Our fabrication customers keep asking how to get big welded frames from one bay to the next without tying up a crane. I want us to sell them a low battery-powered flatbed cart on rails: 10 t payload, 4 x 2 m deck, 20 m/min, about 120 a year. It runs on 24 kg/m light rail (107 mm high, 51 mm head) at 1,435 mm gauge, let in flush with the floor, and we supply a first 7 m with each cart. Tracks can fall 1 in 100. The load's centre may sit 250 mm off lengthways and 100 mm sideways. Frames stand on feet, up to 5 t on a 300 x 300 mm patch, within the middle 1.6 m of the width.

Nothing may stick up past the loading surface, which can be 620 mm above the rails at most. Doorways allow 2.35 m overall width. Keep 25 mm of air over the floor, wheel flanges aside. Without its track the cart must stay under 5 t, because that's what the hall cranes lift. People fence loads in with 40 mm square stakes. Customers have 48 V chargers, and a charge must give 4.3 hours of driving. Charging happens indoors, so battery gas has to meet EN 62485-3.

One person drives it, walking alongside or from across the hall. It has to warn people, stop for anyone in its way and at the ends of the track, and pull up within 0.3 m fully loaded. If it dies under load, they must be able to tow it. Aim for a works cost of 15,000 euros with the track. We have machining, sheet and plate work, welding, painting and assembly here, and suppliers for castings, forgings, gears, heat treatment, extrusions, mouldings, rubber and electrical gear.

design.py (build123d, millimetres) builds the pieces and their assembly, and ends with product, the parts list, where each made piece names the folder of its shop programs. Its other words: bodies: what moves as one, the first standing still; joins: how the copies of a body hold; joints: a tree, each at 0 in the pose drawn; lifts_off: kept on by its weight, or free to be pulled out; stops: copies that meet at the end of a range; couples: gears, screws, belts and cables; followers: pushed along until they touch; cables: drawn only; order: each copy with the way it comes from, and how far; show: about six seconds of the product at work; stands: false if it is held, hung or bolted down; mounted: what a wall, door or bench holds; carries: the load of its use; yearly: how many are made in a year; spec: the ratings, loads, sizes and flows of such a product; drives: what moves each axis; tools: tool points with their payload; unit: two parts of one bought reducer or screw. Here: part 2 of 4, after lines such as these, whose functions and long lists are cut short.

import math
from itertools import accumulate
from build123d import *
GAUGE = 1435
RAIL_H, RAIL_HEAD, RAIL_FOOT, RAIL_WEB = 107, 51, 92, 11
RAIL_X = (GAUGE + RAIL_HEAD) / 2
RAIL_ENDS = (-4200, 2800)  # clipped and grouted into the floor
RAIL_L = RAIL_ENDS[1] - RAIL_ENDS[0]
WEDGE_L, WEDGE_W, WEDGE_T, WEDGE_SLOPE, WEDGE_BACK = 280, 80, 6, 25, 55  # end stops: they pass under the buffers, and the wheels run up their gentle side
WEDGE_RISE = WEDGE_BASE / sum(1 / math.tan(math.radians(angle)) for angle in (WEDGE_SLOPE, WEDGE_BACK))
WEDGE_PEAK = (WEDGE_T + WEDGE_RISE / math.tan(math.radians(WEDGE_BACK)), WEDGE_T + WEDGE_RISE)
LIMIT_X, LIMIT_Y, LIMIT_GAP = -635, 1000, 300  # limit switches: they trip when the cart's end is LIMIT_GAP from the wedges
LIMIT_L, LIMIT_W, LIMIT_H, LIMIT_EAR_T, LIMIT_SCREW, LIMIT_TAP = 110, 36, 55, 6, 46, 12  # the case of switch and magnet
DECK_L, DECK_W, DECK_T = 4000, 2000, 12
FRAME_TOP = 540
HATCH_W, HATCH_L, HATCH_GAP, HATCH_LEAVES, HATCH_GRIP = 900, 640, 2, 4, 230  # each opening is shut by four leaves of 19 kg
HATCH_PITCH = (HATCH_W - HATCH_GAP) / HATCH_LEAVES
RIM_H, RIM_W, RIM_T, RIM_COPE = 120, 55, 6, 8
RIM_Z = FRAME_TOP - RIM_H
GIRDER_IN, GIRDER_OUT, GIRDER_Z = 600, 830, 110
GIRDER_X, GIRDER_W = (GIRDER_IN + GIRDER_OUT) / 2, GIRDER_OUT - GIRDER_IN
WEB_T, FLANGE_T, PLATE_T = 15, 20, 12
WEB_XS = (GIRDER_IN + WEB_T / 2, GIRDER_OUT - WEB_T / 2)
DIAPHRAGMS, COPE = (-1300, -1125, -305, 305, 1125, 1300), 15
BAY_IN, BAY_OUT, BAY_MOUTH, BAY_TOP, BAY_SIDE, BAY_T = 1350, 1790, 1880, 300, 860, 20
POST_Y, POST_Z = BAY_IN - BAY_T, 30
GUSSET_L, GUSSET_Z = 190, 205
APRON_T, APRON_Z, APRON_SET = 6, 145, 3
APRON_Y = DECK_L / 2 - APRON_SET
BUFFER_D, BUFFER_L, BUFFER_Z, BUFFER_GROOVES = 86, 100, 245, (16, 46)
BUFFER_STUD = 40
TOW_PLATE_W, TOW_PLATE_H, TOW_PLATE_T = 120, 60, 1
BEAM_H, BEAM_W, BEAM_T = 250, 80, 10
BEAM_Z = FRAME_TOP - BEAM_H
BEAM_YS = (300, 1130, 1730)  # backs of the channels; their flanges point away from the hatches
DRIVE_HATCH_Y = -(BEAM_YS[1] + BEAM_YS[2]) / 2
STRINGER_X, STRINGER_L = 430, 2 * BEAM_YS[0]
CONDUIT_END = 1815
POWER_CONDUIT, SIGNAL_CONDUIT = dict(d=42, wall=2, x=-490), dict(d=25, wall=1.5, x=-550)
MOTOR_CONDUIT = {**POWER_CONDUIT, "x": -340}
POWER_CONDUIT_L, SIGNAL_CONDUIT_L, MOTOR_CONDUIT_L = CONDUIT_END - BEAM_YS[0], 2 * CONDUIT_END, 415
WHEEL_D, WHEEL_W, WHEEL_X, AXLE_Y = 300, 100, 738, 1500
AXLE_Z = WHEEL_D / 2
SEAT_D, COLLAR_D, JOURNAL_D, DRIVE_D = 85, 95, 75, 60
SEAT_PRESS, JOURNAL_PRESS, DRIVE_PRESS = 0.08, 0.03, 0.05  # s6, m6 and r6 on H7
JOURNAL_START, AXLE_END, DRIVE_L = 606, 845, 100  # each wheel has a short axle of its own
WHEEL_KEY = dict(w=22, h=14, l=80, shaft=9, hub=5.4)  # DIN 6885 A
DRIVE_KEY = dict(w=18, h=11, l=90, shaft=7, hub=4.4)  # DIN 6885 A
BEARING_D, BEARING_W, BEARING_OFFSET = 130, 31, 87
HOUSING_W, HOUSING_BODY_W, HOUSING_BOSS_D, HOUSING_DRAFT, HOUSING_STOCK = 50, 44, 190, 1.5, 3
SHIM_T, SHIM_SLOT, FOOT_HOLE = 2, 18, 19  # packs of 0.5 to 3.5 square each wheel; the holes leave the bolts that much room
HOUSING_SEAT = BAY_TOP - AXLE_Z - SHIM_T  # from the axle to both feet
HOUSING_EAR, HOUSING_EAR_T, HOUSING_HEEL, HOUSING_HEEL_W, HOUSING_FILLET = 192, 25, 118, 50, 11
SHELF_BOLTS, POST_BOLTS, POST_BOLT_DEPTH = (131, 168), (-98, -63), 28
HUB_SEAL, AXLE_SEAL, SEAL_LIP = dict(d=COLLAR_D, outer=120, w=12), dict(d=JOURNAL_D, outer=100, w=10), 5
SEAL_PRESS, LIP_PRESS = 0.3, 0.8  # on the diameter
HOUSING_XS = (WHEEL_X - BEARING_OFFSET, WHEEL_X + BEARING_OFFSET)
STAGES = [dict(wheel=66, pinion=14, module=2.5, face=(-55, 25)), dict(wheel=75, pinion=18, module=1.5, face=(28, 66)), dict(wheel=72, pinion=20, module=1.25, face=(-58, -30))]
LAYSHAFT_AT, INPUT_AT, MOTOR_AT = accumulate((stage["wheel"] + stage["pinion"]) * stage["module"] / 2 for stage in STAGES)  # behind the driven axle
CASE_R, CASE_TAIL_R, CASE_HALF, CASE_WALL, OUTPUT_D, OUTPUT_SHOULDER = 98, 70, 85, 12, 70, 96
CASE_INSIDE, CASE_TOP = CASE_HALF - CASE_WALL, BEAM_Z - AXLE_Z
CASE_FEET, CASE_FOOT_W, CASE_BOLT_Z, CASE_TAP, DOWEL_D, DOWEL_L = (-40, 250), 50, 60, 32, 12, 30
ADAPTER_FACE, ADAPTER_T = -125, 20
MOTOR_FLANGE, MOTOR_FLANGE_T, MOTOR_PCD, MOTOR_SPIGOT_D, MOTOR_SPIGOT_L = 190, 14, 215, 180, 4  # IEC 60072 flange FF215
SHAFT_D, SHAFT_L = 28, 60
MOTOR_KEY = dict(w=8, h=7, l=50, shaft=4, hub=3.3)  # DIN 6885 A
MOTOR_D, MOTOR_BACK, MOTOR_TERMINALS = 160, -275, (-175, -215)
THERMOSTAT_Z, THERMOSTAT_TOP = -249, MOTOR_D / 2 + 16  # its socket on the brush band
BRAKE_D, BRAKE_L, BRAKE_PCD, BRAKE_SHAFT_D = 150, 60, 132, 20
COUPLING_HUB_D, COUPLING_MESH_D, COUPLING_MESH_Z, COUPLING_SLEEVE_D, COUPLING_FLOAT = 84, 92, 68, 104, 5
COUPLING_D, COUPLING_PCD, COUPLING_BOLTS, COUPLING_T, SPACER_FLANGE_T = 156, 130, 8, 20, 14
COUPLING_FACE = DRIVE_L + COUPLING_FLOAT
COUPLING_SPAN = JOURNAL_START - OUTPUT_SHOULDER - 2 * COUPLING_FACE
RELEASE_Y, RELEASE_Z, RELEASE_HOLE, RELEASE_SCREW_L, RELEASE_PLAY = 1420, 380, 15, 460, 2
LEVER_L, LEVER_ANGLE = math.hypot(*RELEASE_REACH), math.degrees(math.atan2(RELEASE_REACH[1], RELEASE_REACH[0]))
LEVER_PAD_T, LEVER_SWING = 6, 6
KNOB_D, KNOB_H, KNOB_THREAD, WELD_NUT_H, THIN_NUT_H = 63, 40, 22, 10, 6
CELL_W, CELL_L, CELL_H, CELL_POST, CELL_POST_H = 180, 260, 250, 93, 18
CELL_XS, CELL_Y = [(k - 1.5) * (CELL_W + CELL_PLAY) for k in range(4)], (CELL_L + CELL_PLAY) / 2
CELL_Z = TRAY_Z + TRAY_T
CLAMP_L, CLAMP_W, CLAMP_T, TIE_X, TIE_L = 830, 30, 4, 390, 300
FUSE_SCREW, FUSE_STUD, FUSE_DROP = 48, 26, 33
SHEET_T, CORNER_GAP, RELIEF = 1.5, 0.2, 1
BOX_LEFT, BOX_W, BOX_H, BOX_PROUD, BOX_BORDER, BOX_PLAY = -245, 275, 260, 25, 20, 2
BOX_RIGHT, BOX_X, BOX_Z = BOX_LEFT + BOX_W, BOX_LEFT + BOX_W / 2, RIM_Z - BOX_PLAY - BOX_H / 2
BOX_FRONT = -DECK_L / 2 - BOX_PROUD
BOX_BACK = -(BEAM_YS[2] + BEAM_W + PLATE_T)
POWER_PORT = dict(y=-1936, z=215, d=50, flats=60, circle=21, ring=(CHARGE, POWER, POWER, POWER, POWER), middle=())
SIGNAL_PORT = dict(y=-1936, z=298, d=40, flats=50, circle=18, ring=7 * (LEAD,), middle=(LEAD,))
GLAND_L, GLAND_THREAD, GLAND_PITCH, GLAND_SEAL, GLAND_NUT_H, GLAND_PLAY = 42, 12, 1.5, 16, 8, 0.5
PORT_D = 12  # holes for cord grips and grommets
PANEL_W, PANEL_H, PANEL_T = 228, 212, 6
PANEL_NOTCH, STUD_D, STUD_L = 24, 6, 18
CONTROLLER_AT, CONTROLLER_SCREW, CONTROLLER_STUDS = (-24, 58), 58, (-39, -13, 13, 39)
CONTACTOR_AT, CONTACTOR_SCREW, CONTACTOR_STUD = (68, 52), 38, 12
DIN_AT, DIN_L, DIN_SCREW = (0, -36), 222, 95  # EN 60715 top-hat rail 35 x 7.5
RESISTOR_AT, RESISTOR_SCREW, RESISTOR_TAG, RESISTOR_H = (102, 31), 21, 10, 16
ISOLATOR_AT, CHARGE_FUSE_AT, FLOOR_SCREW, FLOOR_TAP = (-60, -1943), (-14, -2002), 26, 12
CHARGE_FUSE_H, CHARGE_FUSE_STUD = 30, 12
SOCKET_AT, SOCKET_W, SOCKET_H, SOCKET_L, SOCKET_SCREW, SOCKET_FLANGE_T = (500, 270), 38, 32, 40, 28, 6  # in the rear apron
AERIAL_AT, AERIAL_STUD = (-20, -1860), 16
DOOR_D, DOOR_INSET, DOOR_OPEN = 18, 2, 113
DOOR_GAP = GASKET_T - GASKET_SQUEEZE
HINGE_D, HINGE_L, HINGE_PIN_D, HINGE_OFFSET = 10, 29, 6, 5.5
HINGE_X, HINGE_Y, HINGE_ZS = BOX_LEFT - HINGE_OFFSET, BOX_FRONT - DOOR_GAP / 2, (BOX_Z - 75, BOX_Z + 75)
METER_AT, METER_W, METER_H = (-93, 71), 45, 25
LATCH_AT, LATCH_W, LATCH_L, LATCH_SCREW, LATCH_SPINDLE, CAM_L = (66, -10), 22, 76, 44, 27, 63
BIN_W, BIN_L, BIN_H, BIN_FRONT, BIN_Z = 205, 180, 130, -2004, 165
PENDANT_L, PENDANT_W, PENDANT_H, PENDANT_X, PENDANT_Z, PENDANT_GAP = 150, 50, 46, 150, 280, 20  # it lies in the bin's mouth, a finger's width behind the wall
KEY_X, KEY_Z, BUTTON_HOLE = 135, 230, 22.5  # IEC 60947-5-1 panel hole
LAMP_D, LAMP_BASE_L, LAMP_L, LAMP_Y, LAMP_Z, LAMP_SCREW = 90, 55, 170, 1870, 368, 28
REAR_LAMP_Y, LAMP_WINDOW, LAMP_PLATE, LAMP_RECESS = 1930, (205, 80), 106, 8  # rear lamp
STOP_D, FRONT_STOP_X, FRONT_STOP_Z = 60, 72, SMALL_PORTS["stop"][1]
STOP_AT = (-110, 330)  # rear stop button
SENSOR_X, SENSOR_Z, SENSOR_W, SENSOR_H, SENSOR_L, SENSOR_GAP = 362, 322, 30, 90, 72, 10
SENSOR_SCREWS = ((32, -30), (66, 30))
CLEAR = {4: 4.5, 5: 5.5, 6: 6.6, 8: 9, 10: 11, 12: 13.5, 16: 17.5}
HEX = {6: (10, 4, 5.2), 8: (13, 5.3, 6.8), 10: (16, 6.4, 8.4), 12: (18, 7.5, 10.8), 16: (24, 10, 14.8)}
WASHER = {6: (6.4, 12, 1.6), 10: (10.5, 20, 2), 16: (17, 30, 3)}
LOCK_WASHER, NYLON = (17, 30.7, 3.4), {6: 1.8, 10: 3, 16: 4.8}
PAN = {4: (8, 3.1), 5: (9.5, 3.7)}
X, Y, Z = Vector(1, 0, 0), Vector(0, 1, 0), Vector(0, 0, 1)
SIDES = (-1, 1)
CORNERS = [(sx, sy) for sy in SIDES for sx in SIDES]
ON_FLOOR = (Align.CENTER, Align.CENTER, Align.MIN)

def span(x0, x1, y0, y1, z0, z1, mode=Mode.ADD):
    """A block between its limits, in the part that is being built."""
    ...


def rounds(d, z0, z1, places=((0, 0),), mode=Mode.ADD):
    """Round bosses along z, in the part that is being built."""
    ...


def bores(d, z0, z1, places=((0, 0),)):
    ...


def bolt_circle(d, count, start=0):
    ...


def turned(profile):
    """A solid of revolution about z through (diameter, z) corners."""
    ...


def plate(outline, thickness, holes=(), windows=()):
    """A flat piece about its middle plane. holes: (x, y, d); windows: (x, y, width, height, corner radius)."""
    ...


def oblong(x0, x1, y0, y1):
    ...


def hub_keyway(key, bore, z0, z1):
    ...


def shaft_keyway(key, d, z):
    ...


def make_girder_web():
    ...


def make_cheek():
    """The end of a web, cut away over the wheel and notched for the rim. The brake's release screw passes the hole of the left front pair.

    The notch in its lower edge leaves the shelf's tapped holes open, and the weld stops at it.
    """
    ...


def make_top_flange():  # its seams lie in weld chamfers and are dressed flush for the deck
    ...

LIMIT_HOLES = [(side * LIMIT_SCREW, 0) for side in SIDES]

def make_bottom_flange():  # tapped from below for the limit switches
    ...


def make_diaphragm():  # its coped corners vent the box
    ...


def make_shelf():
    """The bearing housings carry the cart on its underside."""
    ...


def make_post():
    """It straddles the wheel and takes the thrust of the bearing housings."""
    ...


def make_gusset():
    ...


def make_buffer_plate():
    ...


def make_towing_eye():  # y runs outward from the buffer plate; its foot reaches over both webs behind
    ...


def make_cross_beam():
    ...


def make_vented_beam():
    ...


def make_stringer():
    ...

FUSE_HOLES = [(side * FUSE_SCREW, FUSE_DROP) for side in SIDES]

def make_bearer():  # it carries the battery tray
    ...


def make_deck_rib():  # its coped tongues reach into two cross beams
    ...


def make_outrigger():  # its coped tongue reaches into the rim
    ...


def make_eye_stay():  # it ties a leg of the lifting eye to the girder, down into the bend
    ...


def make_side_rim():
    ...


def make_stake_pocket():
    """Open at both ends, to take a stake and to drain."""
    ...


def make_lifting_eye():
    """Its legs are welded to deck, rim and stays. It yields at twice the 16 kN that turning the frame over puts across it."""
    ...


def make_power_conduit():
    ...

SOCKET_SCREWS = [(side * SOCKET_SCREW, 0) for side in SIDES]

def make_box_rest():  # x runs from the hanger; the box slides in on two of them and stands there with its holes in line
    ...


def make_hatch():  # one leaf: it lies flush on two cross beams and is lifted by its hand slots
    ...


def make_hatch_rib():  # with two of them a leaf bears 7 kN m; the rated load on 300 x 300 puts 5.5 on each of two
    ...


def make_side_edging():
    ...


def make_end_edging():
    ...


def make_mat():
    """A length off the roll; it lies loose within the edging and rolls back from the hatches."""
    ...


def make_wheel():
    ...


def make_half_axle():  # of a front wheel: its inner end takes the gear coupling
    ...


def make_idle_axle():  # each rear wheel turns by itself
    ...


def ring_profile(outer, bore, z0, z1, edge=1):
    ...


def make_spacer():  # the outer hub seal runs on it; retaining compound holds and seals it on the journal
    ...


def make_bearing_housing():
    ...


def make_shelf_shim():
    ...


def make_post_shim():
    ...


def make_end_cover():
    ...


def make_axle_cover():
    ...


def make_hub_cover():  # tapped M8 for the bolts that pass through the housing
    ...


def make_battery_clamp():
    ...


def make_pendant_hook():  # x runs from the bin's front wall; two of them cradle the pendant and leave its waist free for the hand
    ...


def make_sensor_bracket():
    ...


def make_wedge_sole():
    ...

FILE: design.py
def make_wedge_web():
    with BuildPart() as part:
        with BuildSketch() as outline:
            Polygon((WEDGE_T, WEDGE_T), (WEDGE_L - WEDGE_T, WEDGE_T), WEDGE_PEAK, align=None)
            fillet(outline.vertices().sort_by(Axis.Y)[-1], 2 * WEDGE_T)
        extrude(amount=PLATE_T / 2, both=True)
    return part.part


STRAP_BEND = WEDGE_SLOPE + WEDGE_BACK
STRAP_LEGS = [WEDGE_RISE / math.sin(math.radians(angle)) for angle in (WEDGE_SLOPE, WEDGE_BACK)]


def make_wedge_strap():
    """The roof that the wheel runs against: its ramp lies on z = 0, from the peak."""
    (ramp, back), turn = STRAP_LEGS, math.radians(STRAP_BEND)
    heel, ridge = (-back * math.cos(turn), -back * math.sin(turn)), (-WEDGE_T * math.tan(turn / 2), WEDGE_T)
    with BuildPart() as part:
        with BuildSketch(Plane.XZ) as section:
            Polygon((0, 0), (ramp, 0), (ramp, WEDGE_T), ridge, (heel[0] - WEDGE_T * math.sin(turn), heel[1] + WEDGE_T * math.cos(turn)), heel, align=None)
            fillet(section.vertices().sort_by_distance((0, 0, 0))[0], WEDGE_T)
            fillet(section.vertices().sort_by_distance((*ridge, 0))[0], 2 * WEDGE_T)
        extrude(amount=WEDGE_W / 2, both=True)
    return part.part


def make_magnet_arm():  # y runs from the magnet to the rail's web; it holds the magnet flush with the floor
    return plate(oblong(-LIMIT_L / 2, LIMIT_L / 2, -LIMIT_W / 2, RAIL_X - RAIL_WEB / 2 + LIMIT_X), PLATE_T, [(x, y, 5) for x, y in LIMIT_HOLES])


# Bought: track, bearings, seals, keys


def make_rail():
    """Its head's top is at z = 0."""
    head, web, foot = RAIL_HEAD / 2, RAIL_WEB / 2, RAIL_FOOT / 2
    side = [(foot, -RAIL_H), (foot, 8 - RAIL_H), (web, 18 - RAIL_H), (web, -33), (head, -26), (head, 0)]
    with BuildPart() as part:
        with BuildSketch(Plane.YZ) as section:
            Polygon(*side, *[(-y, z) for y, z in reversed(side)], align=None)
            fillet(section.vertices().group_by(Axis.Y)[-1], 3)
        extrude(amount=RAIL_L / 2, both=True)
    return part.part


RACE_R = 59  # the outer ring's spherical raceway


def make_bearing_outer():
    with BuildPart() as part:
        add(turned(ring_profile(BEARING_D, 2 * RACE_R - 10, -BEARING_W / 2, BEARING_W / 2)))
        Sphere(RACE_R, mode=Mode.SUBTRACT)
    return part.part


def make_bearing_inner():
    """The inner ring with its two rows of rollers."""
    with BuildPart() as part:
        Sphere(RACE_R - 0.04)
        rounds(BEARING_D, 2 - BEARING_W / 2, BEARING_W / 2 - 2, mode=Mode.INTERSECT)
        rounds(BEARING_D, -1, 1, mode=Mode.SUBTRACT)
        rounds(COLLAR_D, -BEARING_W / 2, BEARING_W / 2)
        bores(JOURNAL_D, -BEARING_W / 2, BEARING_W / 2)
    return part.part


def lip_seal(size):
    """DIN 3760 A; its back is at z = 0."""
    d, outer, w = size["d"], size["outer"] + SEAL_PRESS, size["w"]
    return turned([(d + 4, 0), (outer, 0), (outer, -w), (outer - 5, -w), (outer - 5, -3), (d + 7, -3), (d + 7, 1 - w), (d + 2, 1 - w), (d - LIP_PRESS, 2 - w), (d - LIP_PRESS, 3 - w)])


def make_hub_seal():
    return lip_seal(HUB_SEAL)


def make_axle_seal():
    return lip_seal(AXLE_SEAL)


def parallel_key(size):
    with BuildPart() as part:
        with BuildSketch():
            SlotOverall(size["l"], size["w"])
        extrude(amount=size["h"])
    return part.part


def make_wheel_key():
    return parallel_key(WHEEL_KEY)


def make_drive_key():
    return parallel_key(DRIVE_KEY)


def make_motor_key():
    return parallel_key(MOTOR_KEY)


def make_grease_nipple():
    with BuildPart() as part:
        add(turned([(0, -5.5), (8, -5.5), (8, 0), (5, 0), (5, 7), (6.5, 8.5), (6.5, 10), (4, 12), (0, 12)]))
        with BuildSketch():
            RegularPolygon(4.5, 6, major_radius=False)
        extrude(amount=4)
    return part.part


def make_tow_plate():  # its print isn't drawn
    return plate(oblong(-TOW_PLATE_W / 2, TOW_PLATE_W / 2, -TOW_PLATE_H / 2, TOW_PLATE_H / 2), TOW_PLATE_T)


def make_buffer():
    d = BUFFER_D
    grooves = [corner for z in BUFFER_GROOVES for corner in ((d, z), (d - 12, z + 4), (d - 12, z + 11), (d, z + 17))]
    with BuildPart() as part:
        add(turned([(0, -BUFFER_STUD), (16, -BUFFER_STUD), (16, 0), (d, 0), *grooves, (d, BUFFER_L), (0, BUFFER_L)]))
        fillet(part.edges().filter_by(GeomType.CIRCLE).group_by(Axis.Z)[-1], 5)
    return part.part


# Bought: drive. x toward the cart's middle, y up, z along the shafts.

RUN = 0.1  # play of a unit's shafts in its case
LAYSHAFT_D, INPUT_D, PINION_D, QUILL_D = 32, 24, 20, 44
MOTOR_HOLES = bolt_circle(MOTOR_PCD, 4, 45)
CASE_BOLTS = [(x, side * CASE_BOLT_Z) for x in CASE_FEET for side in SIDES]


def case_outline(inset):
    with BuildSketch() as outline:
        Circle(CASE_R - inset)
        with Locations((MOTOR_AT, 0)):
            Circle(CASE_TAIL_R - inset)
        Polygon((0, inset - CASE_R), (MOTOR_AT, inset - CASE_TAIL_R), (MOTOR_AT, CASE_TAIL_R - inset), (0, CASE_R - inset), align=None)
    return outline.sketch


def make_reducer_case():
    """It is split in the plane of its shafts and hangs by two feet; the motor's flange goes on its left side."""
    tail, outline, gear_room = [(MOTOR_AT, 0)], case_outline(0), case_outline(10)
    with BuildPart() as part:
        extrude(outline, amount=CASE_HALF, both=True)
        span(-CASE_R - 14, MOTOR_AT + CASE_TAIL_R + 14, -12, 12, -CASE_HALF - 4, CASE_HALF + 4)  # joint flange
        for x in CASE_FEET:
            span(x - CASE_FOOT_W / 2, x + CASE_FOOT_W / 2, 0, CASE_TOP, -CASE_HALF, CASE_HALF)
        rounds(125, 2 - OUTPUT_SHOULDER, OUTPUT_SHOULDER - 2)
        rounds(62, -CASE_HALF - 8, CASE_HALF + 8, [(LAYSHAFT_AT, 0), (INPUT_AT, 0)])
        rounds(120, ADAPTER_FACE, -CASE_HALF, tail)
        with BuildSketch(Plane.XY.offset(ADAPTER_FACE)):
            with Locations(*tail):
                RectangleRounded(MOTOR_FLANGE, MOTOR_FLANGE, 18)
        extrude(amount=ADAPTER_T)
        extrude(gear_room, amount=CASE_INSIDE, both=True, mode=Mode.SUBTRACT)
        bores(OUTPUT_D + RUN, -OUTPUT_SHOULDER, OUTPUT_SHOULDER)
        bores(LAYSHAFT_D + RUN, -CASE_HALF, CASE_HALF, [(LAYSHAFT_AT, 0)])
        bores(INPUT_D + RUN, -CASE_HALF, CASE_HALF, [(INPUT_AT, 0)])
        bores(QUILL_D + RUN, ADAPTER_FACE, 0, tail)
        bores(PINION_D + RUN, 0, CASE_HALF - 3, tail)
        bores(MOTOR_SPIGOT_D + RUN, ADAPTER_FACE, ADAPTER_FACE + MOTOR_SPIGOT_L + 1, tail)
        bores(12, ADAPTER_FACE, ADAPTER_FACE + ADAPTER_T, [(MOTOR_AT + x, y) for x, y in MOTOR_HOLES])
        with Locations(*[Plane((x, CASE_TOP, z), z_dir=Y) for x, z in CASE_BOLTS]):
            Hole(8, CASE_TAP)
        with Locations(*[Plane((x, CASE_TOP, 0), z_dir=Y) for x in CASE_FEET]):
            Hole(DOWEL_D / 2 - 0.01, DOWEL_L - BEAM_T)
        with BuildSketch(Plane.XY.offset(CASE_HALF)):  # filler, level plug and drain
            with Locations((130, 58), (MOTOR_AT + 20, -28), (70, -68)):
                RegularPolygon(11, 6)
        extrude(amount=8)
        with Locations(Plane((30, CASE_R - 8, 0), z_dir=Y)):  # breather
            Cylinder(9, 26, align=ON_FLOOR)
    return part.part


def gear_blank(stage, gear):  # a gear's body without its teeth
    rounds(stage[gear] * stage["module"] - 0.5, *stage["face"])


def thrust_collars(d):
    rounds(d, RUN - CASE_INSIDE, 5 - CASE_INSIDE)
    rounds(d, CASE_INSIDE - 5, CASE_INSIDE - RUN)


OUTPUT_KEY_X = OUTPUT_SHOULDER + DRIVE_L / 2


def make_reducer_output():
    """It stands out of both sides; keyways toward +x."""
    seat, end = DRIVE_D + DRIVE_PRESS, OUTPUT_SHOULDER + DRIVE_L
    half = [(OUTPUT_D, OUTPUT_SHOULDER), (seat, OUTPUT_SHOULDER), (seat, end - 1), (seat - 2, end), (0, end)]
    with BuildPart() as part:
        add(turned(half + [(d, -z) for d, z in reversed(half)]))
        gear_blank(STAGES[0], "wheel")
        thrust_collars(OUTPUT_D + 10)
        for side in SIDES:
            shaft_keyway(DRIVE_KEY, DRIVE_D, side * OUTPUT_KEY_X)
    return part.part


def gear_shaft(d, drives, driven_by):
    with BuildPart() as part:
        rounds(d, 1 - CASE_HALF, CASE_HALF - 1)
        gear_blank(drives, "pinion")
        gear_blank(driven_by, "wheel")
        thrust_collars(d + 10)
    return part.part


def make_reducer_layshaft():
    return gear_shaft(LAYSHAFT_D, *STAGES[:2])


def make_reducer_input():
    return gear_shaft(INPUT_D, *STAGES[1:])


def make_reducer_pinion():
    """Its quill takes the motor's shaft and key."""
    mouth, floor, root = ADAPTER_FACE + MOTOR_SPIGOT_L + 1.5, ADAPTER_FACE + SHAFT_L + 2, STAGES[2]["face"][0]
    with BuildPart() as part:
        rounds(QUILL_D, mouth, root - 1)
        rounds(PINION_D, root - 1, CASE_HALF - 4)
        thrust_collars(QUILL_D + 10)
        gear_blank(STAGES[2], "pinion")
        bores(SHAFT_D + 0.02, mouth, floor)
        hub_keyway(MOTOR_KEY, SHAFT_D, mouth, floor)
    return part.part


BRAKE_HOLES = bolt_circle(BRAKE_PCD, 3)
MOTOR_ROOM, MOTOR_STUD = (MOTOR_BACK + 20, -30), MOTOR_D / 2 + 38
MOTOR_KEY_Z = SHAFT_L / 2 + 3


def make_motor_case():
    """Flange, yoke with its magnets, brush band, two terminal studs and the thermostat's socket; the flange's face is at z = 0."""
    with BuildPart() as part:
        rounds(MOTOR_D, MOTOR_BACK, 0)
        chamfer(part.edges().filter_by(GeomType.CIRCLE).sort_by(Axis.Z)[0], 4)
        rounds(MOTOR_D + 4, MOTOR_BACK + 10, MOTOR_BACK + 42)
        with BuildSketch():
            RectangleRounded(MOTOR_FLANGE, MOTOR_FLANGE, 18)
        extrude(amount=-MOTOR_FLANGE_T)
        rounds(MOTOR_SPIGOT_D, 0, MOTOR_SPIGOT_L)
        chamfer(part.edges().group_by(Axis.Z)[-1], 1)
        span(-22, 22, 60, MOTOR_D / 2 + 14, MOTOR_TERMINALS[1] - 14, MOTOR_TERMINALS[0] + 14)
        with Locations(*[Plane((0, 0, z), z_dir=Y) for z in MOTOR_TERMINALS]):
            Cylinder(4, MOTOR_STUD, align=ON_FLOOR)
        with Locations(Plane((0, 0, THERMOSTAT_Z), z_dir=Y)):
            Cylinder(7, THERMOSTAT_TOP, align=ON_FLOOR)
        bores(112, *MOTOR_ROOM)
        bores(35 + RUN, MOTOR_ROOM[1], MOTOR_SPIGOT_L)
        bores(30 + RUN, MOTOR_BACK, MOTOR_ROOM[0])
        bores(CLEAR[12], -MOTOR_FLANGE_T, 0, MOTOR_HOLES)
        bores(6, MOTOR_BACK, MOTOR_BACK + 14, BRAKE_HOLES)
    return part.part


BRAKE_FLAT = BRAKE_SHAFT_D / 2 - 2


def make_armature():
    """Its shaft end is 28 j6 of IEC 60072."""
    with BuildPart() as part:
        rounds(SHAFT_D, 0, SHAFT_L)
        chamfer(part.edges().group_by(Axis.Z)[-1], 1)
        rounds(35, MOTOR_ROOM[0] + RUN, 0)
        rounds(110, -185, -50)
        rounds(65, MOTOR_ROOM[0] + RUN, -210)  # commutator
        rounds(45, -50, MOTOR_ROOM[1] - RUN)
        rounds(30, MOTOR_BACK - 1, MOTOR_ROOM[0] + RUN)
        rounds(BRAKE_SHAFT_D, MOTOR_BACK - 25, MOTOR_BACK)
        span(BRAKE_FLAT, BRAKE_SHAFT_D, -BRAKE_SHAFT_D, BRAKE_SHAFT_D, MOTOR_BACK - 25, MOTOR_BACK - 1, Mode.SUBTRACT)
        shaft_keyway(MOTOR_KEY, SHAFT_D, MOTOR_KEY_Z)
    return part.part


LEVER_PLACE = Pos(0, 0, -BRAKE_L / 2) * Rot(0, 0, LEVER_ANGLE)


def lever_pins(d, mode):
    """The trunnions of the brake's lever, along its y axis."""
    with Locations(*[Plane((0, side * (BRAKE_D / 2 - 12), 0), z_dir=Y * side) for side in SIDES]):
        Cylinder(d / 2, 20, align=ON_FLOOR, mode=mode)


def make_brake():
    """Coil, springs and pressure plate."""
    with BuildPart() as part:
        rounds(BRAKE_D, -BRAKE_L, 0)
        chamfer(part.edges().filter_by(GeomType.CIRCLE).sort_by(Axis.Z)[0], 2)
        with Locations(LEVER_PLACE):
            lever_pins(10 + RUN, Mode.SUBTRACT)
        bores(118, -12.3, 0)
        bores(45, -BRAKE_L + 10, 0)
        bores(CLEAR[6], -BRAKE_L, 0, BRAKE_HOLES)
    return part.part


def make_brake_lever():
    """The hand release, along x: yoke, bar and the pad for the release screw. The brake's own springs bring it back."""
    yoke = BRAKE_D + 4
    with BuildPart() as part:
        rounds(yoke + 14, -9, 9)
        bores(yoke, -9, 9)
        span(-yoke, -9, -yoke, yoke, -9, 9, Mode.SUBTRACT)
        lever_pins(10, Mode.ADD)
        with Locations(Plane((yoke / 2 + 2, 0, 0), z_dir=X)):
            Cylinder(7, LEVER_L - yoke / 2 - 18, align=ON_FLOOR)
        rounds(44, -LEVER_PAD_T / 2, LEVER_PAD_T / 2, [(LEVER_L, 0)])
    return part.part


def make_brake_disc():
    with BuildPart() as part:
        rounds(114, -12, -1)
        rounds(40, -22, -1)
        bores(BRAKE_SHAFT_D, -22, -1)
        span(BRAKE_FLAT, BRAKE_SHAFT_D / 2 + 1, -7, 7, -22, -1)
    return part.part


def make_release_knob():
    with BuildPart() as part:
        rounds(KNOB_D, KNOB_H / 2, KNOB_H)
        chamfer(part.edges().filter_by(GeomType.CIRCLE), 3)
        bores(18, 0, KNOB_H, bolt_circle(KNOB_D + 6, 7))
        rounds(26, 0, KNOB_H / 2)
        bores(12, 0, KNOB_THREAD + 2)
    return part.part


COUPLING_HOLES = bolt_circle(COUPLING_PCD, COUPLING_BOLTS, 180 / COUPLING_BOLTS)


def make_coupling_hub():
    """It stands on the shaft's shoulder at z = 0; keyway toward +x."""
    with BuildPart() as part:
        with Locations((0, 0, COUPLING_MESH_Z)):
            Sphere(COUPLING_MESH_D / 2)  # the crowned teeth, as a plain ring
        rounds(COUPLING_SLEEVE_D, COUPLING_MESH_Z - 8, COUPLING_MESH_Z + 8, mode=Mode.INTERSECT)
        bores(COUPLING_HUB_D - 2, 0, DRIVE_L)
        add(turned(ring_profile(COUPLING_HUB_D, DRIVE_D, 0, DRIVE_L)))
        hub_keyway(DRIVE_KEY, DRIVE_D, 0, DRIVE_L)
    return part.part


def make_coupling_sleeve():
    """It rocks and slides on the hub's teeth; its flange is tapped for the spacer."""
    seal, flange, mesh = COUPLING_MESH_Z - 24, COUPLING_FACE - COUPLING_T, COUPLING_MESH_D + RUN
    with BuildPart() as part:
        add(turned([(COUPLING_HUB_D + 2, seal), (COUPLING_SLEEVE_D - 4, seal), (COUPLING_SLEEVE_D, seal + 2), (COUPLING_SLEEVE_D, flange), (COUPLING_D, flange),
                    (COUPLING_D, COUPLING_FACE - 1), (COUPLING_D - 2, COUPLING_FACE), (mesh, COUPLING_FACE), (mesh, seal + 10), (COUPLING_HUB_D + 2, seal + 10)]))
        bores(10, flange, COUPLING_FACE, COUPLING_HOLES)
    return part.part


def make_coupling_spacer():
    """A flanged tube that drops out between two sleeves, so that a wheel or the reducer comes out by itself."""
    end, neck = COUPLING_SPAN / 2, COUPLING_SPAN / 2 - SPACER_FLANGE_T
    half = [(80, neck - 4), (88, neck), (COUPLING_D, neck), (COUPLING_D, end - 1), (COUPLING_D - 2, end), (68, end)]
    with BuildPart() as part:
        add(turned(half + [(d, -z) for d, z in reversed(half)]))
        bores(CLEAR[10], -end, end, COUPLING_HOLES)
    return part.part


# Bought: electrics


def make_battery():
    """Its plus post is toward +y."""
    with BuildPart() as part:
        with BuildSketch():
            RectangleRounded(CELL_W, CELL_L, 8)
        extrude(amount=CELL_H)
        chamfer(part.edges().group_by(Axis.Z)[0], 4)
        rounds(24, CELL_H, CELL_H + 6, [(0, side * CELL_POST) for side in SIDES])
        rounds(14, CELL_H, CELL_H + CELL_POST_H, [(0, side * CELL_POST) for side in SIDES])
    return part.part


def make_main_fuse():
    with BuildPart() as part:
        span(-FUSE_SCREW - 8, FUSE_SCREW + 8, -18, 18, 0, 6)
        span(-38, 38, -18, 18, 6, 22)
        span(-16, 16, -11, 11, 22, 34)
        rounds(8, 22, 42, [(side * FUSE_STUD, 0) for side in SIDES])
        bores(CLEAR[5], 0, 6, [(x, 0) for x, _ in FUSE_HOLES])
    return part.part


CONTROLLER_H, CONTACTOR_H, STUD_H = 56, 52, 12


def make_controller():
    """Studs from the left: M-, M+, B-, B+; the signal socket is at the lower edge."""
    with BuildPart() as part:
        span(-CONTROLLER_SCREW - 7, CONTROLLER_SCREW + 7, -45, 45, 0, 5)
        span(-52, 52, -45, 45, 5, CONTROLLER_H)
        fillet(part.edges().group_by(Axis.Z)[-1], 4)
        rounds(12, CONTROLLER_H, CONTROLLER_H + 4, [(u, 15) for u in CONTROLLER_STUDS])
        rounds(6, CONTROLLER_H, CONTROLLER_H + STUD_H, [(u, 15) for u in CONTROLLER_STUDS])
        span(-45, -20, -38, -26, CONTROLLER_H, CONTROLLER_H + 8)
        bores(CLEAR[4], 0, 5, [(side * CONTROLLER_SCREW, 0) for side in SIDES])
    return part.part


def make_contactor():
    with BuildPart() as part:
        span(-12, 12, -CONTACTOR_SCREW - 7, CONTACTOR_SCREW + 7, 0, 5)
        span(-21, 21, -30, 30, 0, CONTACTOR_H)
        rounds(8, CONTACTOR_H, CONTACTOR_H + STUD_H, [(side * CONTACTOR_STUD, 15) for side in SIDES])
        span(-8, 8, -28, -20, CONTACTOR_H, CONTACTOR_H + 6)  # coil plug
        bores(CLEAR[4], 0, 5, [(0, side * CONTACTOR_SCREW) for side in SIDES])
    return part.part


def make_precharge_resistor():
    with BuildPart() as part:
        span(-8, 8, -RESISTOR_SCREW - 5, RESISTOR_SCREW + 5, 0, 5)
        span(-8, 8, -14, 14, 0, RESISTOR_H - 2)
        rounds(4, 0, RESISTOR_H, [(0, side * RESISTOR_TAG) for side in SIDES])
        bores(CLEAR[4], 0, 5, [(0, side * RESISTOR_SCREW) for side in SIDES])
    return part.part


def make_din_rail():
    side = [(13.5, 0), (13.5, 6.5), (17.5, 6.5), (17.5, 7.5), (12.5, 7.5), (12.5, 1)]
    with BuildPart() as part:
        with BuildSketch(Plane.YZ):
            Polygon(*side, *[(-y, z) for y, z in reversed(side)], align=None)
        extrude(amount=DIN_L / 2, both=True)
        bores(CLEAR[4], 0, 1, [(side * DIN_SCREW, 0) for side in SIDES])
    return part.part


def terminal_row(width, ways, y):
    return [((k + 0.5) * width / ways - width / 2, y) for k in range(ways)]


def din_module(width, height, depth, ways):
    """A stepped case with its rail clip and two rows of terminals."""
    with BuildPart() as part:
        span(-width / 2, width / 2, -height / 2, height / 2, 5, depth - 12)
        span(-width / 2, width / 2, 12 - height / 2, height / 2 - 12, depth - 12, depth)
        span(-width / 2, width / 2, -17.5, 17.5, 6.5, 7.5, Mode.SUBTRACT)
        span(-width / 2, width / 2, -16.8, 16.8, 5, 6.5, Mode.SUBTRACT)
        for side in SIDES:
            bores(min(3.5, width / ways - 1), depth - 14, depth - 12, terminal_row(width, ways, side * (height / 2 - 6)))
    return part.part


# The strip's ways from the left, and how many of each are bridged
WAYS = {"brake open": 1, "brake": 1, "motor cool": 1, "chain 2": 1, "chain 3": 1, "front limit": 1, "rear limit": 1, "lamps": 1, "reverse clear": 1, "forward clear": 1,
        "chain 1": 1, "chain 4": 1, "fast": 1, "pendant keys": 1, "reverse": 1, "forward": 1, "radio keys": 1, "radio stop": 1, "ready": 1, "24 V": 2, "48 V": 1, "0 V": 3}
STRIP_WAYS, STRIP_PITCH = [name for name, count in WAYS.items() for _ in range(count)], 3.5
STRIP_SIZE, FUSES_SIZE, END_BRACKET_SIZE = (len(STRIP_WAYS) * STRIP_PITCH, 63, 32, len(STRIP_WAYS)), (12.4, 62, 58, 2), (5, 48, 35, 1)
RELAY_SIZE, MODULE_SIZE = (16, 72, 66, 4), (36, 80, 60, 4)
STRIP_INNER = 13


def make_terminal_strip():
    """Four push-in points a way, all wired from the front."""
    width, _, depth, ways = STRIP_SIZE
    with BuildPart() as part:
        add(din_module(*STRIP_SIZE))
        for side in SIDES:
            bores(2.5, depth - 2, depth, terminal_row(width, ways, side * STRIP_INNER))
    return part.part


def make_fuse_terminals():
    return din_module(*FUSES_SIZE)


def make_end_bracket():
    return din_module(*END_BRACKET_SIZE)


def make_relay():
    return din_module(*RELAY_SIZE)


def make_converter():
    return din_module(*MODULE_SIZE)


def make_receiver():
    return din_module(*MODULE_SIZE)


FLOOR_HOLES = [(side * FLOOR_SCREW, 0) for side in SIDES]


def make_isolator():
    """Its key faces the door and its studs point up."""
    with BuildPart() as part:
        span(-33, 33, -22, 22, 0, 45)
        with Locations(Plane((0, -22, 27), z_dir=-Y)):
            Cylinder(11, 8, align=ON_FLOOR)
            Box(34, 8, 20, align=ON_FLOOR)
        rounds(8, 45, 45 + STUD_H, [(side * 18, 0) for side in SIDES])
        bores(5, 0, FLOOR_TAP, FLOOR_HOLES)
    return part.part


def make_charge_fuse():
    with BuildPart() as part:
        span(-33, 33, -10, 10, 0, FLOOR_TAP + 2)
        span(-20, 20, -10, 10, 0, CHARGE_FUSE_H - 8)
        rounds(5, 0, CHARGE_FUSE_H, [(side * CHARGE_FUSE_STUD, 0) for side in SIDES])
        bores(5, 0, FLOOR_TAP, FLOOR_HOLES)
    return part.part


def make_charge_socket():
    """Its flange lies on the apron at z = 0, and its keyed mouth faces along z."""
    with BuildPart() as part:
        with BuildSketch():
            RectangleRounded(2 * SOCKET_SCREW + 14, SOCKET_H + 12, 5)
        extrude(amount=SOCKET_FLANGE_T)
        span(-SOCKET_W / 2, SOCKET_W / 2, -SOCKET_H / 2, SOCKET_H / 2, -SOCKET_L, 0)
        span(-16, -1, -7, 7, -20, SOCKET_FLANGE_T, Mode.SUBTRACT)
        span(1, 16, -7, 4, -20, SOCKET_FLANGE_T, Mode.SUBTRACT)
        bores(CLEAR[5], 0, SOCKET_FLANGE_T, SOCKET_SCREWS)
    return part.part


def limit_case():
    with BuildPart() as part:
        span(10 - LIMIT_SCREW, LIMIT_SCREW - 10, -LIMIT_W / 2, LIMIT_W / 2, 0, LIMIT_H)
        fillet(part.edges().group_by(Axis.Z)[-1], 3)
        Box(LIMIT_L, LIMIT_W, LIMIT_EAR_T, align=ON_FLOOR)
        bores(CLEAR[5], 0, LIMIT_EAR_T, LIMIT_HOLES)
    return part.part


def make_limit_switch():  # it opens as it passes its magnet, and stays open until it passes back
    return limit_case()


def make_limit_magnet():
    return limit_case()


def make_aerial():
    """It hangs under the steel box by its stud."""
    with BuildPart() as part:
        rounds(48, -15, 0)
        fillet(part.edges().filter_by(GeomType.CIRCLE).sort_by(Axis.Z)[0], 6)
        rounds(12, 0, AERIAL_STUD)
    return part.part


LAMP_HOLES = [(0, side * LAMP_SCREW) for side in SIDES]


def make_beacon():
    """The sounder's base and the lens."""
    with BuildPart() as part:
        add(turned([(0, 0), (LAMP_D, 0), (LAMP_D, LAMP_BASE_L - 10), (LAMP_D - 8, LAMP_BASE_L), (LAMP_D - 16, LAMP_L), (0, LAMP_L)]))
        fillet(part.edges().filter_by(GeomType.CIRCLE).group_by(Axis.Z)[-1], 18)
        bores(5, 0, 14, LAMP_HOLES)
        bores(2 * PORT_D, 0, LAMP_RECESS)  # for its lead's plug
    return part.part


def make_sensor():
    """It lies against the bracket's leg at x = 0 and looks along z."""
    with BuildPart() as part:
        span(-SENSOR_W, 0, -SENSOR_H / 2, SENSOR_H / 2, SENSOR_GAP, SENSOR_GAP + SENSOR_L)
        fillet(part.edges().filter_by(Axis.Z), 3)
        with Locations(Plane((-SENSOR_W / 2, -SENSOR_H / 2, 40), z_dir=-Y)):
            Cylinder(6, 12, align=ON_FLOOR)
        with Locations(*[Plane((0, y, z), z_dir=X) for z, y in SENSOR_SCREWS]):
            Hole(2, 11)
    return part.part


def make_sensor_window():
    with BuildPart() as part:
        with BuildSketch(Plane.XY.offset(SENSOR_GAP + SENSOR_L)):
            with Locations((-SENSOR_W / 2, 0)):
                RectangleRounded(SENSOR_W, SENSOR_H, 3)
        extrude(amount=4)
        bores(12, SENSOR_GAP + SENSOR_L + 3, SENSOR_GAP + SENSOR_L + 4, [(-SENSOR_W / 2, 16 * k) for k in range(-2, 3)])  # lenses
    return part.part


def make_meter():
    """The door's face is at z = 0, its inside toward +z; two barbs catch behind it."""
    with BuildPart() as part:
        span(-METER_W / 2 - 2, METER_W / 2 + 2, -METER_H / 2 - 2, METER_H / 2 + 2, -2, 0)
        Box(METER_W - 0.2, METER_H - 0.2, 24, align=ON_FLOOR)
        with BuildSketch(Plane.XZ):
            Polygon((-METER_W / 2 - 0.5, SHEET_T), (METER_W / 2 + 0.5, SHEET_T), (METER_W / 2 - 0.2, 7), (0.2 - METER_W / 2, 7), align=None)
        extrude(amount=4, both=True)
    return part.part


LATCH_FACE, LATCH_DEPTH = 5, 16
CAM_Z = DOOR_D + DOOR_GAP + SHEET_T  # behind the box's frame, with the gasket squeezed
CAM_RAMP, CAM_RISE = 5, 1.5


def make_latch_case():
    with BuildPart() as part:
        with BuildSketch():
            RectangleRounded(LATCH_W + 6, 2 * LATCH_SCREW + 12, 9)
        extrude(amount=-LATCH_FACE)
        Box(LATCH_W - 0.4, LATCH_L - 0.4, LATCH_DEPTH, align=ON_FLOOR)
        bores(10 + RUN, -LATCH_FACE, LATCH_DEPTH, [(0, LATCH_SPINDLE)])
        bores(4, -LATCH_FACE, 0, [(0, side * LATCH_SCREW) for side in SIDES])
    return part.part

def make_latch_handle():
    """The cam's bevel draws the door into its gasket."""
    with BuildPart() as part:
        for width, z in ((16 - 2 * CAM_RAMP, CAM_Z), (16, CAM_Z + CAM_RISE)):
            with BuildSketch(Plane.XY.offset(z)):
                SlotCenterPoint((0, 4 - CAM_L / 2), (0, 0), width)
        loft()
        extrude(part.faces().sort_by(Axis.Z)[-1], amount=2)
        rounds(10, -LATCH_FACE - RUN, CAM_Z + CAM_RISE)
        rounds(14, LATCH_DEPTH + RUN, CAM_Z + CAM_RISE)
        with BuildSketch(Plane.XY.offset(-LATCH_FACE - RUN)):
            SlotCenterPoint((28, 0), (0, 0), 18)
        extrude(amount=-4)
    return part.part


def hinge_half(z0, z1, way, reach):
    rounds(HINGE_D, z0, z1)
    leaf = sorted((way * 2, way * 14))
    span(2, reach, *leaf, z0, z1)


def make_hinge_pin():
    with BuildPart() as part:
        hinge_half(-HINGE_L, 0, 1, HINGE_OFFSET)
        rounds(HINGE_PIN_D, 0, HINGE_L + 0.3)
        rounds(HINGE_D - 2, HINGE_L + 0.3, HINGE_L + 2)
    return part.part


def make_hinge_barrel():
    with BuildPart() as part:
        hinge_half(RUN, HINGE_L, -1, HINGE_OFFSET + DOOR_INSET)
        bores(HINGE_PIN_D + RUN, 0, HINGE_L)
    return part.part


BUTTON_L = 42


def make_key_switch():
    with BuildPart() as part:
        add(turned([(0, -BUTTON_L), (20, -BUTTON_L), (20, -18), (22, -18), (22, 0), (32, 0), (32, 2), (29, 4), (0, 4)]))
        span(-1, 1, -5, 5, 1, 4, Mode.SUBTRACT)
    return part.part


def make_stop_button():
    return turned([(0, -BUTTON_L), (20, -BUTTON_L), (20, -18), (22, -18), (22, 0), (30, 0), (30, 10), (22, 10), (22, 18), (STOP_D, 18), (STOP_D, 26), (STOP_D - 14, 32), (0, 34)])


def make_button_nut():
    with BuildPart() as part:
        with BuildSketch():
            RegularPolygon(13.5, 6, major_radius=False)
            Circle(11, mode=Mode.SUBTRACT)
        extrude(amount=6)
    return part.part


def make_pendant():
    """Forward, reverse and fast keys and a stop button."""
    with BuildPart() as part:
        Box(PENDANT_L, PENDANT_W, PENDANT_H, align=ON_FLOOR)
        fillet(part.edges().filter_by(Axis.Z), 12)
        rounds(22, PENDANT_H, PENDANT_H + 5, [(x, 0) for x in (-52, -24, 4)])
        rounds(22, PENDANT_H, PENDANT_H + 14, [(50, 0)])
        rounds(38, PENDANT_H + 14, PENDANT_H + 24, [(50, 0)])
    return part.part


def make_transmitter():  # its keys and stop button are the pendant's
    with BuildPart() as part:
        Box(130, 45, 24, align=ON_FLOOR)
        fillet(part.edges().filter_by(Axis.Z), 10)
        rounds(16, 24, 27, [(x, 0) for x in (-42, -18, 6)])
        rounds(24, 24, 36, [(42, 0)])
    return part.part


def grommet(hole, wall, lining=2):
    """It sits in a wall from z = 0 to its thickness."""
    lip, bore = hole + 4, hole - 2 * lining
    return turned([(bore, -2), (lip, -2), (lip, 0), (hole, 0), (hole, wall), (lip - 2, wall), (hole, wall + 2), (bore, wall + 2)])


def make_cord_grip():
    return grommet(PORT_D, SHEET_T, 3.75)


def make_apron_grommet():
    return grommet(PORT_D, APRON_T)


def gland_holes(port):
    """(x, y, d) of each cable in a gland's insert."""
    places = [*bolt_circle(port["circle"], len(port["ring"]), 180), (0, 0)]
    return [(x, y, d) for (x, y), d in zip(places, port["ring"] + port["middle"])]


def gland_hexagon(port, z, height):
    with BuildSketch(Plane.XY.offset(z)) as flats:
        RegularPolygon(port["flats"] / 2, 6, major_radius=False)
    extrude(flats.sketch, amount=height)


def gland(port):
    """It seals on the wall at z = 0. Its cap nut squeezes the insert round each cable, and so grips it."""
    d, cap = port["d"], GLAND_L - GLAND_SEAL - GLAND_NUT_H
    with BuildPart() as part:
        add(turned([(0, -GLAND_THREAD), (d, -GLAND_THREAD), (d, cap), (d + 8, cap), (d + 8, GLAND_L - 10), (d - 6, GLAND_L), (0, GLAND_L)]))
        gland_hexagon(port, 0, GLAND_NUT_H)
        gland_hexagon(port, cap, GLAND_NUT_H)
        bores(d - 8, -GLAND_THREAD, GLAND_L - GLAND_SEAL)
        for x, y, size in gland_holes(port):
            bores(size, 0, GLAND_L, [(x, y)])
    return part.part


def gland_nut(port):
    with BuildPart() as part:
        gland_hexagon(port, 0, GLAND_NUT_H)
        bores(port["d"], 0, GLAND_NUT_H)
    return part.part


def make_power_gland():
    return gland(POWER_PORT)


def make_signal_gland():
    return gland(SIGNAL_PORT)


def make_power_gland_nut():
    return gland_nut(POWER_PORT)


def make_signal_gland_nut():
    return gland_nut(SIGNAL_PORT)


def conduit_bush(size):
    """A lipped sleeve that is pushed into a conduit's end at z = 0 and holds by its rib."""
    bore = size["d"] - 2 * size["wall"]
    return turned([(bore - 2, 12), (bore, 12), (bore + 1, 6), (bore, 6), (bore, 0), (size["d"], 0), (size["d"], -3), (bore, -3), (bore - 2, -2)])


def make_power_bush():
    return conduit_bush(POWER_CONDUIT)


def make_signal_bush():
    return conduit_bush(SIGNAL_CONDUIT)


# Bought: fasteners


def hexagon(d, height):
    with BuildSketch() as flats:
        RegularPolygon(HEX[d][0] / 2, 6, major_radius=False)
    extrude(flats.sketch, amount=height)


def make_bolt(d, length):
    with BuildPart() as part:
        hexagon(d, HEX[d][1])
        rounds(d, -length, 0)
    return part.part


def make_nut(d, insert=0):
    with BuildPart() as part:
        hexagon(d, HEX[d][2])
        if insert:
            rounds(HEX[d][0] - 2, HEX[d][2], HEX[d][2] + insert)
        bores(d, 0, HEX[d][2] + insert)
    return part.part


def make_low_nut(d, height):
    with BuildPart() as part:
        hexagon(d, height)
        bores(d, 0, height)
    return part.part


def make_dowel():
    with BuildPart() as part:
        rounds(DOWEL_D, 0, DOWEL_L)
        chamfer(part.edges().filter_by(GeomType.CIRCLE), 1.2)
    return part.part


def make_washer(bore, outer, thickness):
    with BuildPart() as part:
        rounds(outer, 0, thickness)
        bores(bore, 0, thickness)
    return part.part


def make_pan_screw(d, length):
    head, height = PAN[d]
    return turned([(0, -length), (d, -length), (d, 0), (head, 0), (head, height * 0.45), (head * 0.6, height), (0, height)])


def make_cap_screw(d, length, key):
    with BuildPart() as part:
        rounds(1.5 * d + (d < 8), 0, d)
        rounds(d, -length, 0)
        with BuildSketch(Plane.XY.offset(d)):
            RegularPolygon(key / 2, 6, major_radius=False)
        extrude(amount=-d / 2, mode=Mode.SUBTRACT)
    return part.part


def make_panel_stud():  # self-clinching: its head lies flush in the back of the box
    with BuildPart() as part:
        rounds(STUD_D, 0, STUD_L)
        chamfer(part.edges().group_by(Axis.Z)[-1], 0.6)
    return part.part


def make_rod(d, length):
    with BuildPart() as part:
        rounds(d, -length, 0)
    return part.part


# Places


def at(x, y, z, x_dir=X, z_dir=Z):
    """A place on the cart, z above the rail head."""
    return Location(Plane((x, y, z + RAIL_H), x_dir, z_dir))


def up(height):
    return Pos(0, 0, height)


def facing(x, y, z, way):
    """A place within a piece, its z along way."""
    return Location(Plane((x, y, z), z_dir=way))


def on_axle(corner, x, way=1):
    """On a half axle, x from the cart's middle; z points outward, or inward, and keyways point up."""
    sx, sy = corner
    return at(sx * x, sy * AXLE_Y, AXLE_Z, Z, X * sx * way)


def mouths(size, length, start=-CONDUIT_END):
    """Both ends of a conduit under the cross beams; z points into it."""
    return [at(size["x"], start + k * length, BEAM_Z - size["d"] / 2, X, Y * (-1) ** k) for k in (0, 1)]


POWER_MOUTHS = mouths(POWER_CONDUIT, POWER_CONDUIT_L) + mouths(POWER_CONDUIT, POWER_CONDUIT_L, BEAM_YS[0])
SIGNAL_MOUTHS, MOTOR_MOUTHS = mouths(SIGNAL_CONDUIT, SIGNAL_CONDUIT_L), mouths(MOTOR_CONDUIT, MOTOR_CONDUIT_L)
ENDS = (Rot(0, 0, 0), Rot(0, 0, 180))  # the control end, and the rear
HOUSINGS = [at(sx * x, sy * AXLE_Y, AXLE_Z, Y * sy, X * sy) for sx, sy in CORNERS for x in HOUSING_XS]
BEARINGS = [on_axle(corner, x) for corner in CORNERS for x in HOUSING_XS]
HUB_COVERS = [on_axle(corner, x + way * HOUSING_W / 2, way) for corner in CORNERS for x, way in zip(HOUSING_XS, (1, -1))]
FAR_COVERS = [on_axle(corner, x + way * HOUSING_W / 2, way) for corner in CORNERS for x, way in zip(HOUSING_XS, (-1, 1))]
HOUSING_WASHERS = [housing * seat for housing in HOUSINGS for seat in (*[facing(x, HOUSING_SEAT - HOUSING_EAR_T, 0, -Y) for x in SHELF_BOLTS],
                                                                       *[facing(-HOUSING_SEAT - SHIM_T - BAY_T, y, 0, -X) for y in POST_BOLTS])]
SHIM_SEATS = [(sx * x, sy, sx * way) for sx, sy in CORNERS for x, way in zip(HOUSING_XS, (1, -1))]  # x, the cart's end, and the way to the wheel
BUFFERS = [at(sx * GIRDER_X, sy * DECK_L / 2, BUFFER_Z, X, Y * sy) for sx, sy in CORNERS]
WEDGES = [at(sx * (GAUGE + WEDGE_W) / 2, RAIL_ENDS[sy > 0], 0, Y * -sy) for sx, sy in CORNERS]
LIMIT_SWITCHES = [at(LIMIT_X, sy * LIMIT_Y, GIRDER_Z, Y, -Z) for sy in SIDES]
LIMIT_MAGNETS = [at(LIMIT_X, end - sy * (WEDGE_L + LIMIT_GAP + DECK_L / 2 - LIMIT_Y), -LIMIT_H, Y) for sy, end in zip(SIDES, RAIL_ENDS)]
LEAVES = [((k - (HATCH_LEAVES - 1) / 2) * HATCH_PITCH, y) for y in (DRIVE_HATCH_Y, 0) for k in range(HATCH_LEAVES)]
BEAMS = [at(0, sy * y, BEAM_Z + BEAM_H / 2, X * -sy * way, Y * sy * way) for sy in SIDES for y, way in zip(BEAM_YS, (1, -1, 1))]
END_RIMS = [at(0, sy * DECK_L / 2, RIM_Z + RIM_H / 2, X * sy, Y * -sy) for sy in SIDES]
STRINGERS = [at(sx * STRINGER_X, y, RIM_Z + RIM_H / 2, Y, X * sx) for y in (0, DRIVE_HATCH_Y, -DRIVE_HATCH_Y) for sx in SIDES]

DRIVE = at(0, -AXLE_Y, AXLE_Z, Y, X)
KEY_UP = Rot(0, 0, 90)
LAYSHAFT, INPUT, PINION = (DRIVE * Pos(x, 0) for x in (LAYSHAFT_AT, INPUT_AT, MOTOR_AT))
MOTOR = PINION * up(ADAPTER_FACE)
BRAKE = MOTOR * up(MOTOR_BACK)
BED = at(0, DRIVE_HATCH_Y, BEAM_Z, Y)
COUPLINGS = [on_axle(corner, x, way) for x, way in ((JOURNAL_START, -1), (OUTPUT_SHOULDER, 1)) for corner in CORNERS[:2]]
COUPLING_SPACERS = [on_axle(corner, (JOURNAL_START + OUTPUT_SHOULDER) / 2) for corner in CORNERS[:2]]


def on_release(x, way=1):
    """On the axis of the brake's release screw."""
    return at(x, -RELEASE_Y, RELEASE_Z, Y, X * way)


CELLS = [at(x, sy * CELL_Y, CELL_Z, X * (-1) ** k) for sy in SIDES for k, x in enumerate(CELL_XS)]
TIES = [at(sx * TIE_X, sy * CELL_Y, 0) for sx, sy in CORNERS]
FUSE = STRINGERS[0] * Pos(0, FUSE_DROP) * Rot(180, 0, 0)
CLAMP_TOP = CELL_Z + CELL_H + CLAMP_T

BOX = at(BOX_X, BOX_BACK, BOX_Z, X, -Y)
PANEL = BOX * Pos(0, 0, SHEET_T + PANEL_T)
SWING = Pos(HINGE_X, HINGE_Y) * Rot(0, 0, -DOOR_OPEN) * Pos(-HINGE_X, -HINGE_Y)
DOOR = SWING * at(BOX_X, BOX_FRONT - DOOR_GAP - DOOR_D, BOX_Z, -X, Y)
METER, LATCH = DOOR * Pos(-METER_AT[0], METER_AT[1]), DOOR * Pos(-LATCH_AT[0], LATCH_AT[1])
SPINDLE = LATCH * Pos(0, LATCH_SPINDLE)
BOX_FLOOR = BOX_Z - BOX_H / 2
POWER_GLAND, SIGNAL_GLAND = (at(BOX_LEFT, port["y"], port["z"], Y, -X) for port in (POWER_PORT, SIGNAL_PORT))
AERIAL = at(*AERIAL_AT, BOX_FLOOR)
SOCKET = ENDS[1] * at(SOCKET_AT[0], -APRON_Y, SOCKET_AT[1], X, -Y)
ISOLATOR, CHARGE_FUSE = (at(x, y, BOX_FLOOR + SHEET_T) for x, y in (ISOLATOR_AT, CHARGE_FUSE_AT))
LAMPS = [end * at(BOX_RIGHT, -y, LAMP_Z, Y, X) for end, y in zip(ENDS, (LAMP_Y, REAR_LAMP_Y))]
SENSORS = [end * at(SENSOR_X, -APRON_Y, SENSOR_Z, X, -Y) for end in ENDS]
KEY_SWITCH = at(KEY_X, BIN_FRONT, KEY_Z, X, -Y)
STOP_BUTTONS = [at(FRONT_STOP_X, BIN_FRONT, FRONT_STOP_Z, X, -Y), ENDS[1] * at(STOP_AT[0], -APRON_Y, STOP_AT[1], X, -Y)]
PENDANT = at(PENDANT_X, BIN_FRONT + SHEET_T + PENDANT_GAP + PENDANT_W / 2, PENDANT_Z)


if __name__ == "__main__":
    rail, wedge_sole, wedge_web, wedge_strap = make_rail(), make_wedge_sole(), make_wedge_web(), make_wedge_strap()
    girder_web, cheek, top_flange, bottom_flange = make_girder_web(), make_cheek(), make_top_flange(), make_bottom_flange()
    diaphragm, shelf, post, gusset, buffer_plate, cross_beam = make_diaphragm(), make_shelf(), make_post(), make_gusset(), make_buffer_plate(), make_cross_beam()
    stringer, bearer, deck_rib, outrigger, side_rim, vented_beam = make_stringer(), make_bearer(), make_deck_rib(), make_outrigger(), make_side_rim(), make_vented_beam()
    pocket, eye, eye_stay, hatch, hatch_rib, mat = make_stake_pocket(), make_lifting_eye(), make_eye_stay(), make_hatch(), make_hatch_rib(), make_mat()
    side_edging, end_edging, buffer, power_conduit = make_side_edging(), make_end_edging(), make_buffer(), make_power_conduit()
    wheel, half_axle, idle_axle, spacer, shelf_shim, post_shim = make_wheel(), make_half_axle(), make_idle_axle(), make_spacer(), make_shelf_shim(), make_post_shim()
    housing, outer_ring, inner_ring, nipple = make_bearing_housing(), make_bearing_outer(), make_bearing_inner(), make_grease_nipple()
    hub_cover, axle_cover, end_cover, hub_seal, axle_seal = make_hub_cover(), make_axle_cover(), make_end_cover(), make_hub_seal(), make_axle_seal()
    coupling_hub, coupling_sleeve, coupling_spacer, dowel = make_coupling_hub(), make_coupling_sleeve(), make_coupling_spacer(), make_dowel()
    wheel_key, drive_key, battery, clamp = make_wheel_key(), make_drive_key(), make_battery(), make_battery_clamp()
    relay, beacon, bracket, sensor, window = make_relay(), make_beacon(), make_sensor_bracket(), make_sensor(), make_sensor_window()
    limit_switch, limit_magnet, magnet_arm = make_limit_switch(), make_limit_magnet(), make_magnet_arm()
    towing_eye, tow_plate = make_towing_eye(), make_tow_plate()
    hook, end_bracket, stop_button, box_rest, panel_stud = make_pendant_hook(), make_end_bracket(), make_stop_button(), make_box_rest(), make_panel_stud()
    hinge_pin, hinge_barrel, button_nut, cord_grip, apron_grommet = make_hinge_pin(), make_hinge_barrel(), make_button_nut(), make_cord_grip(), make_apron_grommet()
    bolts = {size: make_bolt(*size) for size in ((8, 16), (8, 70), (10, 30), (12, 30), (16, 40), (16, 50))}
    screws = {size: make_pan_screw(*size) for size in ((4, 6), (4, 10), (4, 12), (5, 10), (5, 12), (5, 16))}
    nuts, lock_nuts, washers = {d: make_nut(d) for d in (10, 12)}, {d: make_nut(d, NYLON[d]) for d in NYLON}, {d: make_washer(*WASHER[d]) for d in WASHER}
    lock_washer, thin_nut, brake_screw = make_washer(*LOCK_WASHER), make_low_nut(12, THIN_NUT_H), make_cap_screw(6, 70, 5)
    tie_rod, power_bush, signal_bush = make_rod(10, TIE_L), make_power_bush(), make_signal_bush()

    assembly = Compound(children=[
        *[at(sx * RAIL_X, sum(RAIL_ENDS) / 2, 0, Y) * rail for sx in SIDES],  # Rail
        *[place * up(WEDGE_T / 2) * wedge_sole for place in WEDGES],  # Wedge sole
        *[place * Rot(90, 0, 0) * wedge_web for place in WEDGES],  # Wedge web
        *[place * Pos(WEDGE_PEAK[0], 0, WEDGE_PEAK[1]) * Rot(0, WEDGE_SLOPE, 0) * wedge_strap for place in WEDGES],  # Wedge strap
        *[place * up(-PLATE_T / 2) * magnet_arm for place in LIMIT_MAGNETS],  # Magnet arm
        *[place * limit_magnet for place in LIMIT_MAGNETS],  # Limit magnet
        *[place * limit_switch for place in LIMIT_SWITCHES],  # Limit switch
        *[place * Pos(x, y, LIMIT_EAR_T) * screws[5, 16] for place in LIMIT_SWITCHES + LIMIT_MAGNETS for x, y in LIMIT_HOLES],  # Limit screw
        *[at(sx * x, 0, 0, Y, X) * girder_web for sx in SIDES for x in WEB_XS],  # Girder web
        *[at(sx * x, 0, 0, Y * sy, X * sy) * cheek for sx, sy in CORNERS for x in WEB_XS],  # Cheek
        *[at(sx * GIRDER_X, 0, FRAME_TOP - FLANGE_T / 2, Y * sy) * top_flange for sx, sy in CORNERS],  # Top flange
        *[at(sx * GIRDER_X, 0, GIRDER_Z + FLANGE_T / 2, Y * -sx) * bottom_flange for sx in SIDES],  # Bottom flange
        *[at(sx * GIRDER_X, y, 0, X, -Y) * diaphragm for sx in SIDES for y in DIAPHRAGMS],  # Diaphragm
        *[at(0, 0, BAY_TOP + BAY_T / 2, X * sx, Z * sx * sy) * shelf for sx, sy in CORNERS],  # Shelf
        *[at(0, sy * (POST_Y + BAY_T / 2), 0, X * sx, Y * -sx) * post for sx, sy in CORNERS],  # Post
        *[at(sx * GIRDER_OUT, sy * POST_Y, GUSSET_Z, Y * -sy, Z * sx * sy) * gusset for sx, sy in CORNERS],  # Gusset
        *[at(sx * GIRDER_X, sy * (DECK_L - PLATE_T) / 2, 0, X, -Y) * buffer_plate for sx, sy in CORNERS],  # Buffer plate
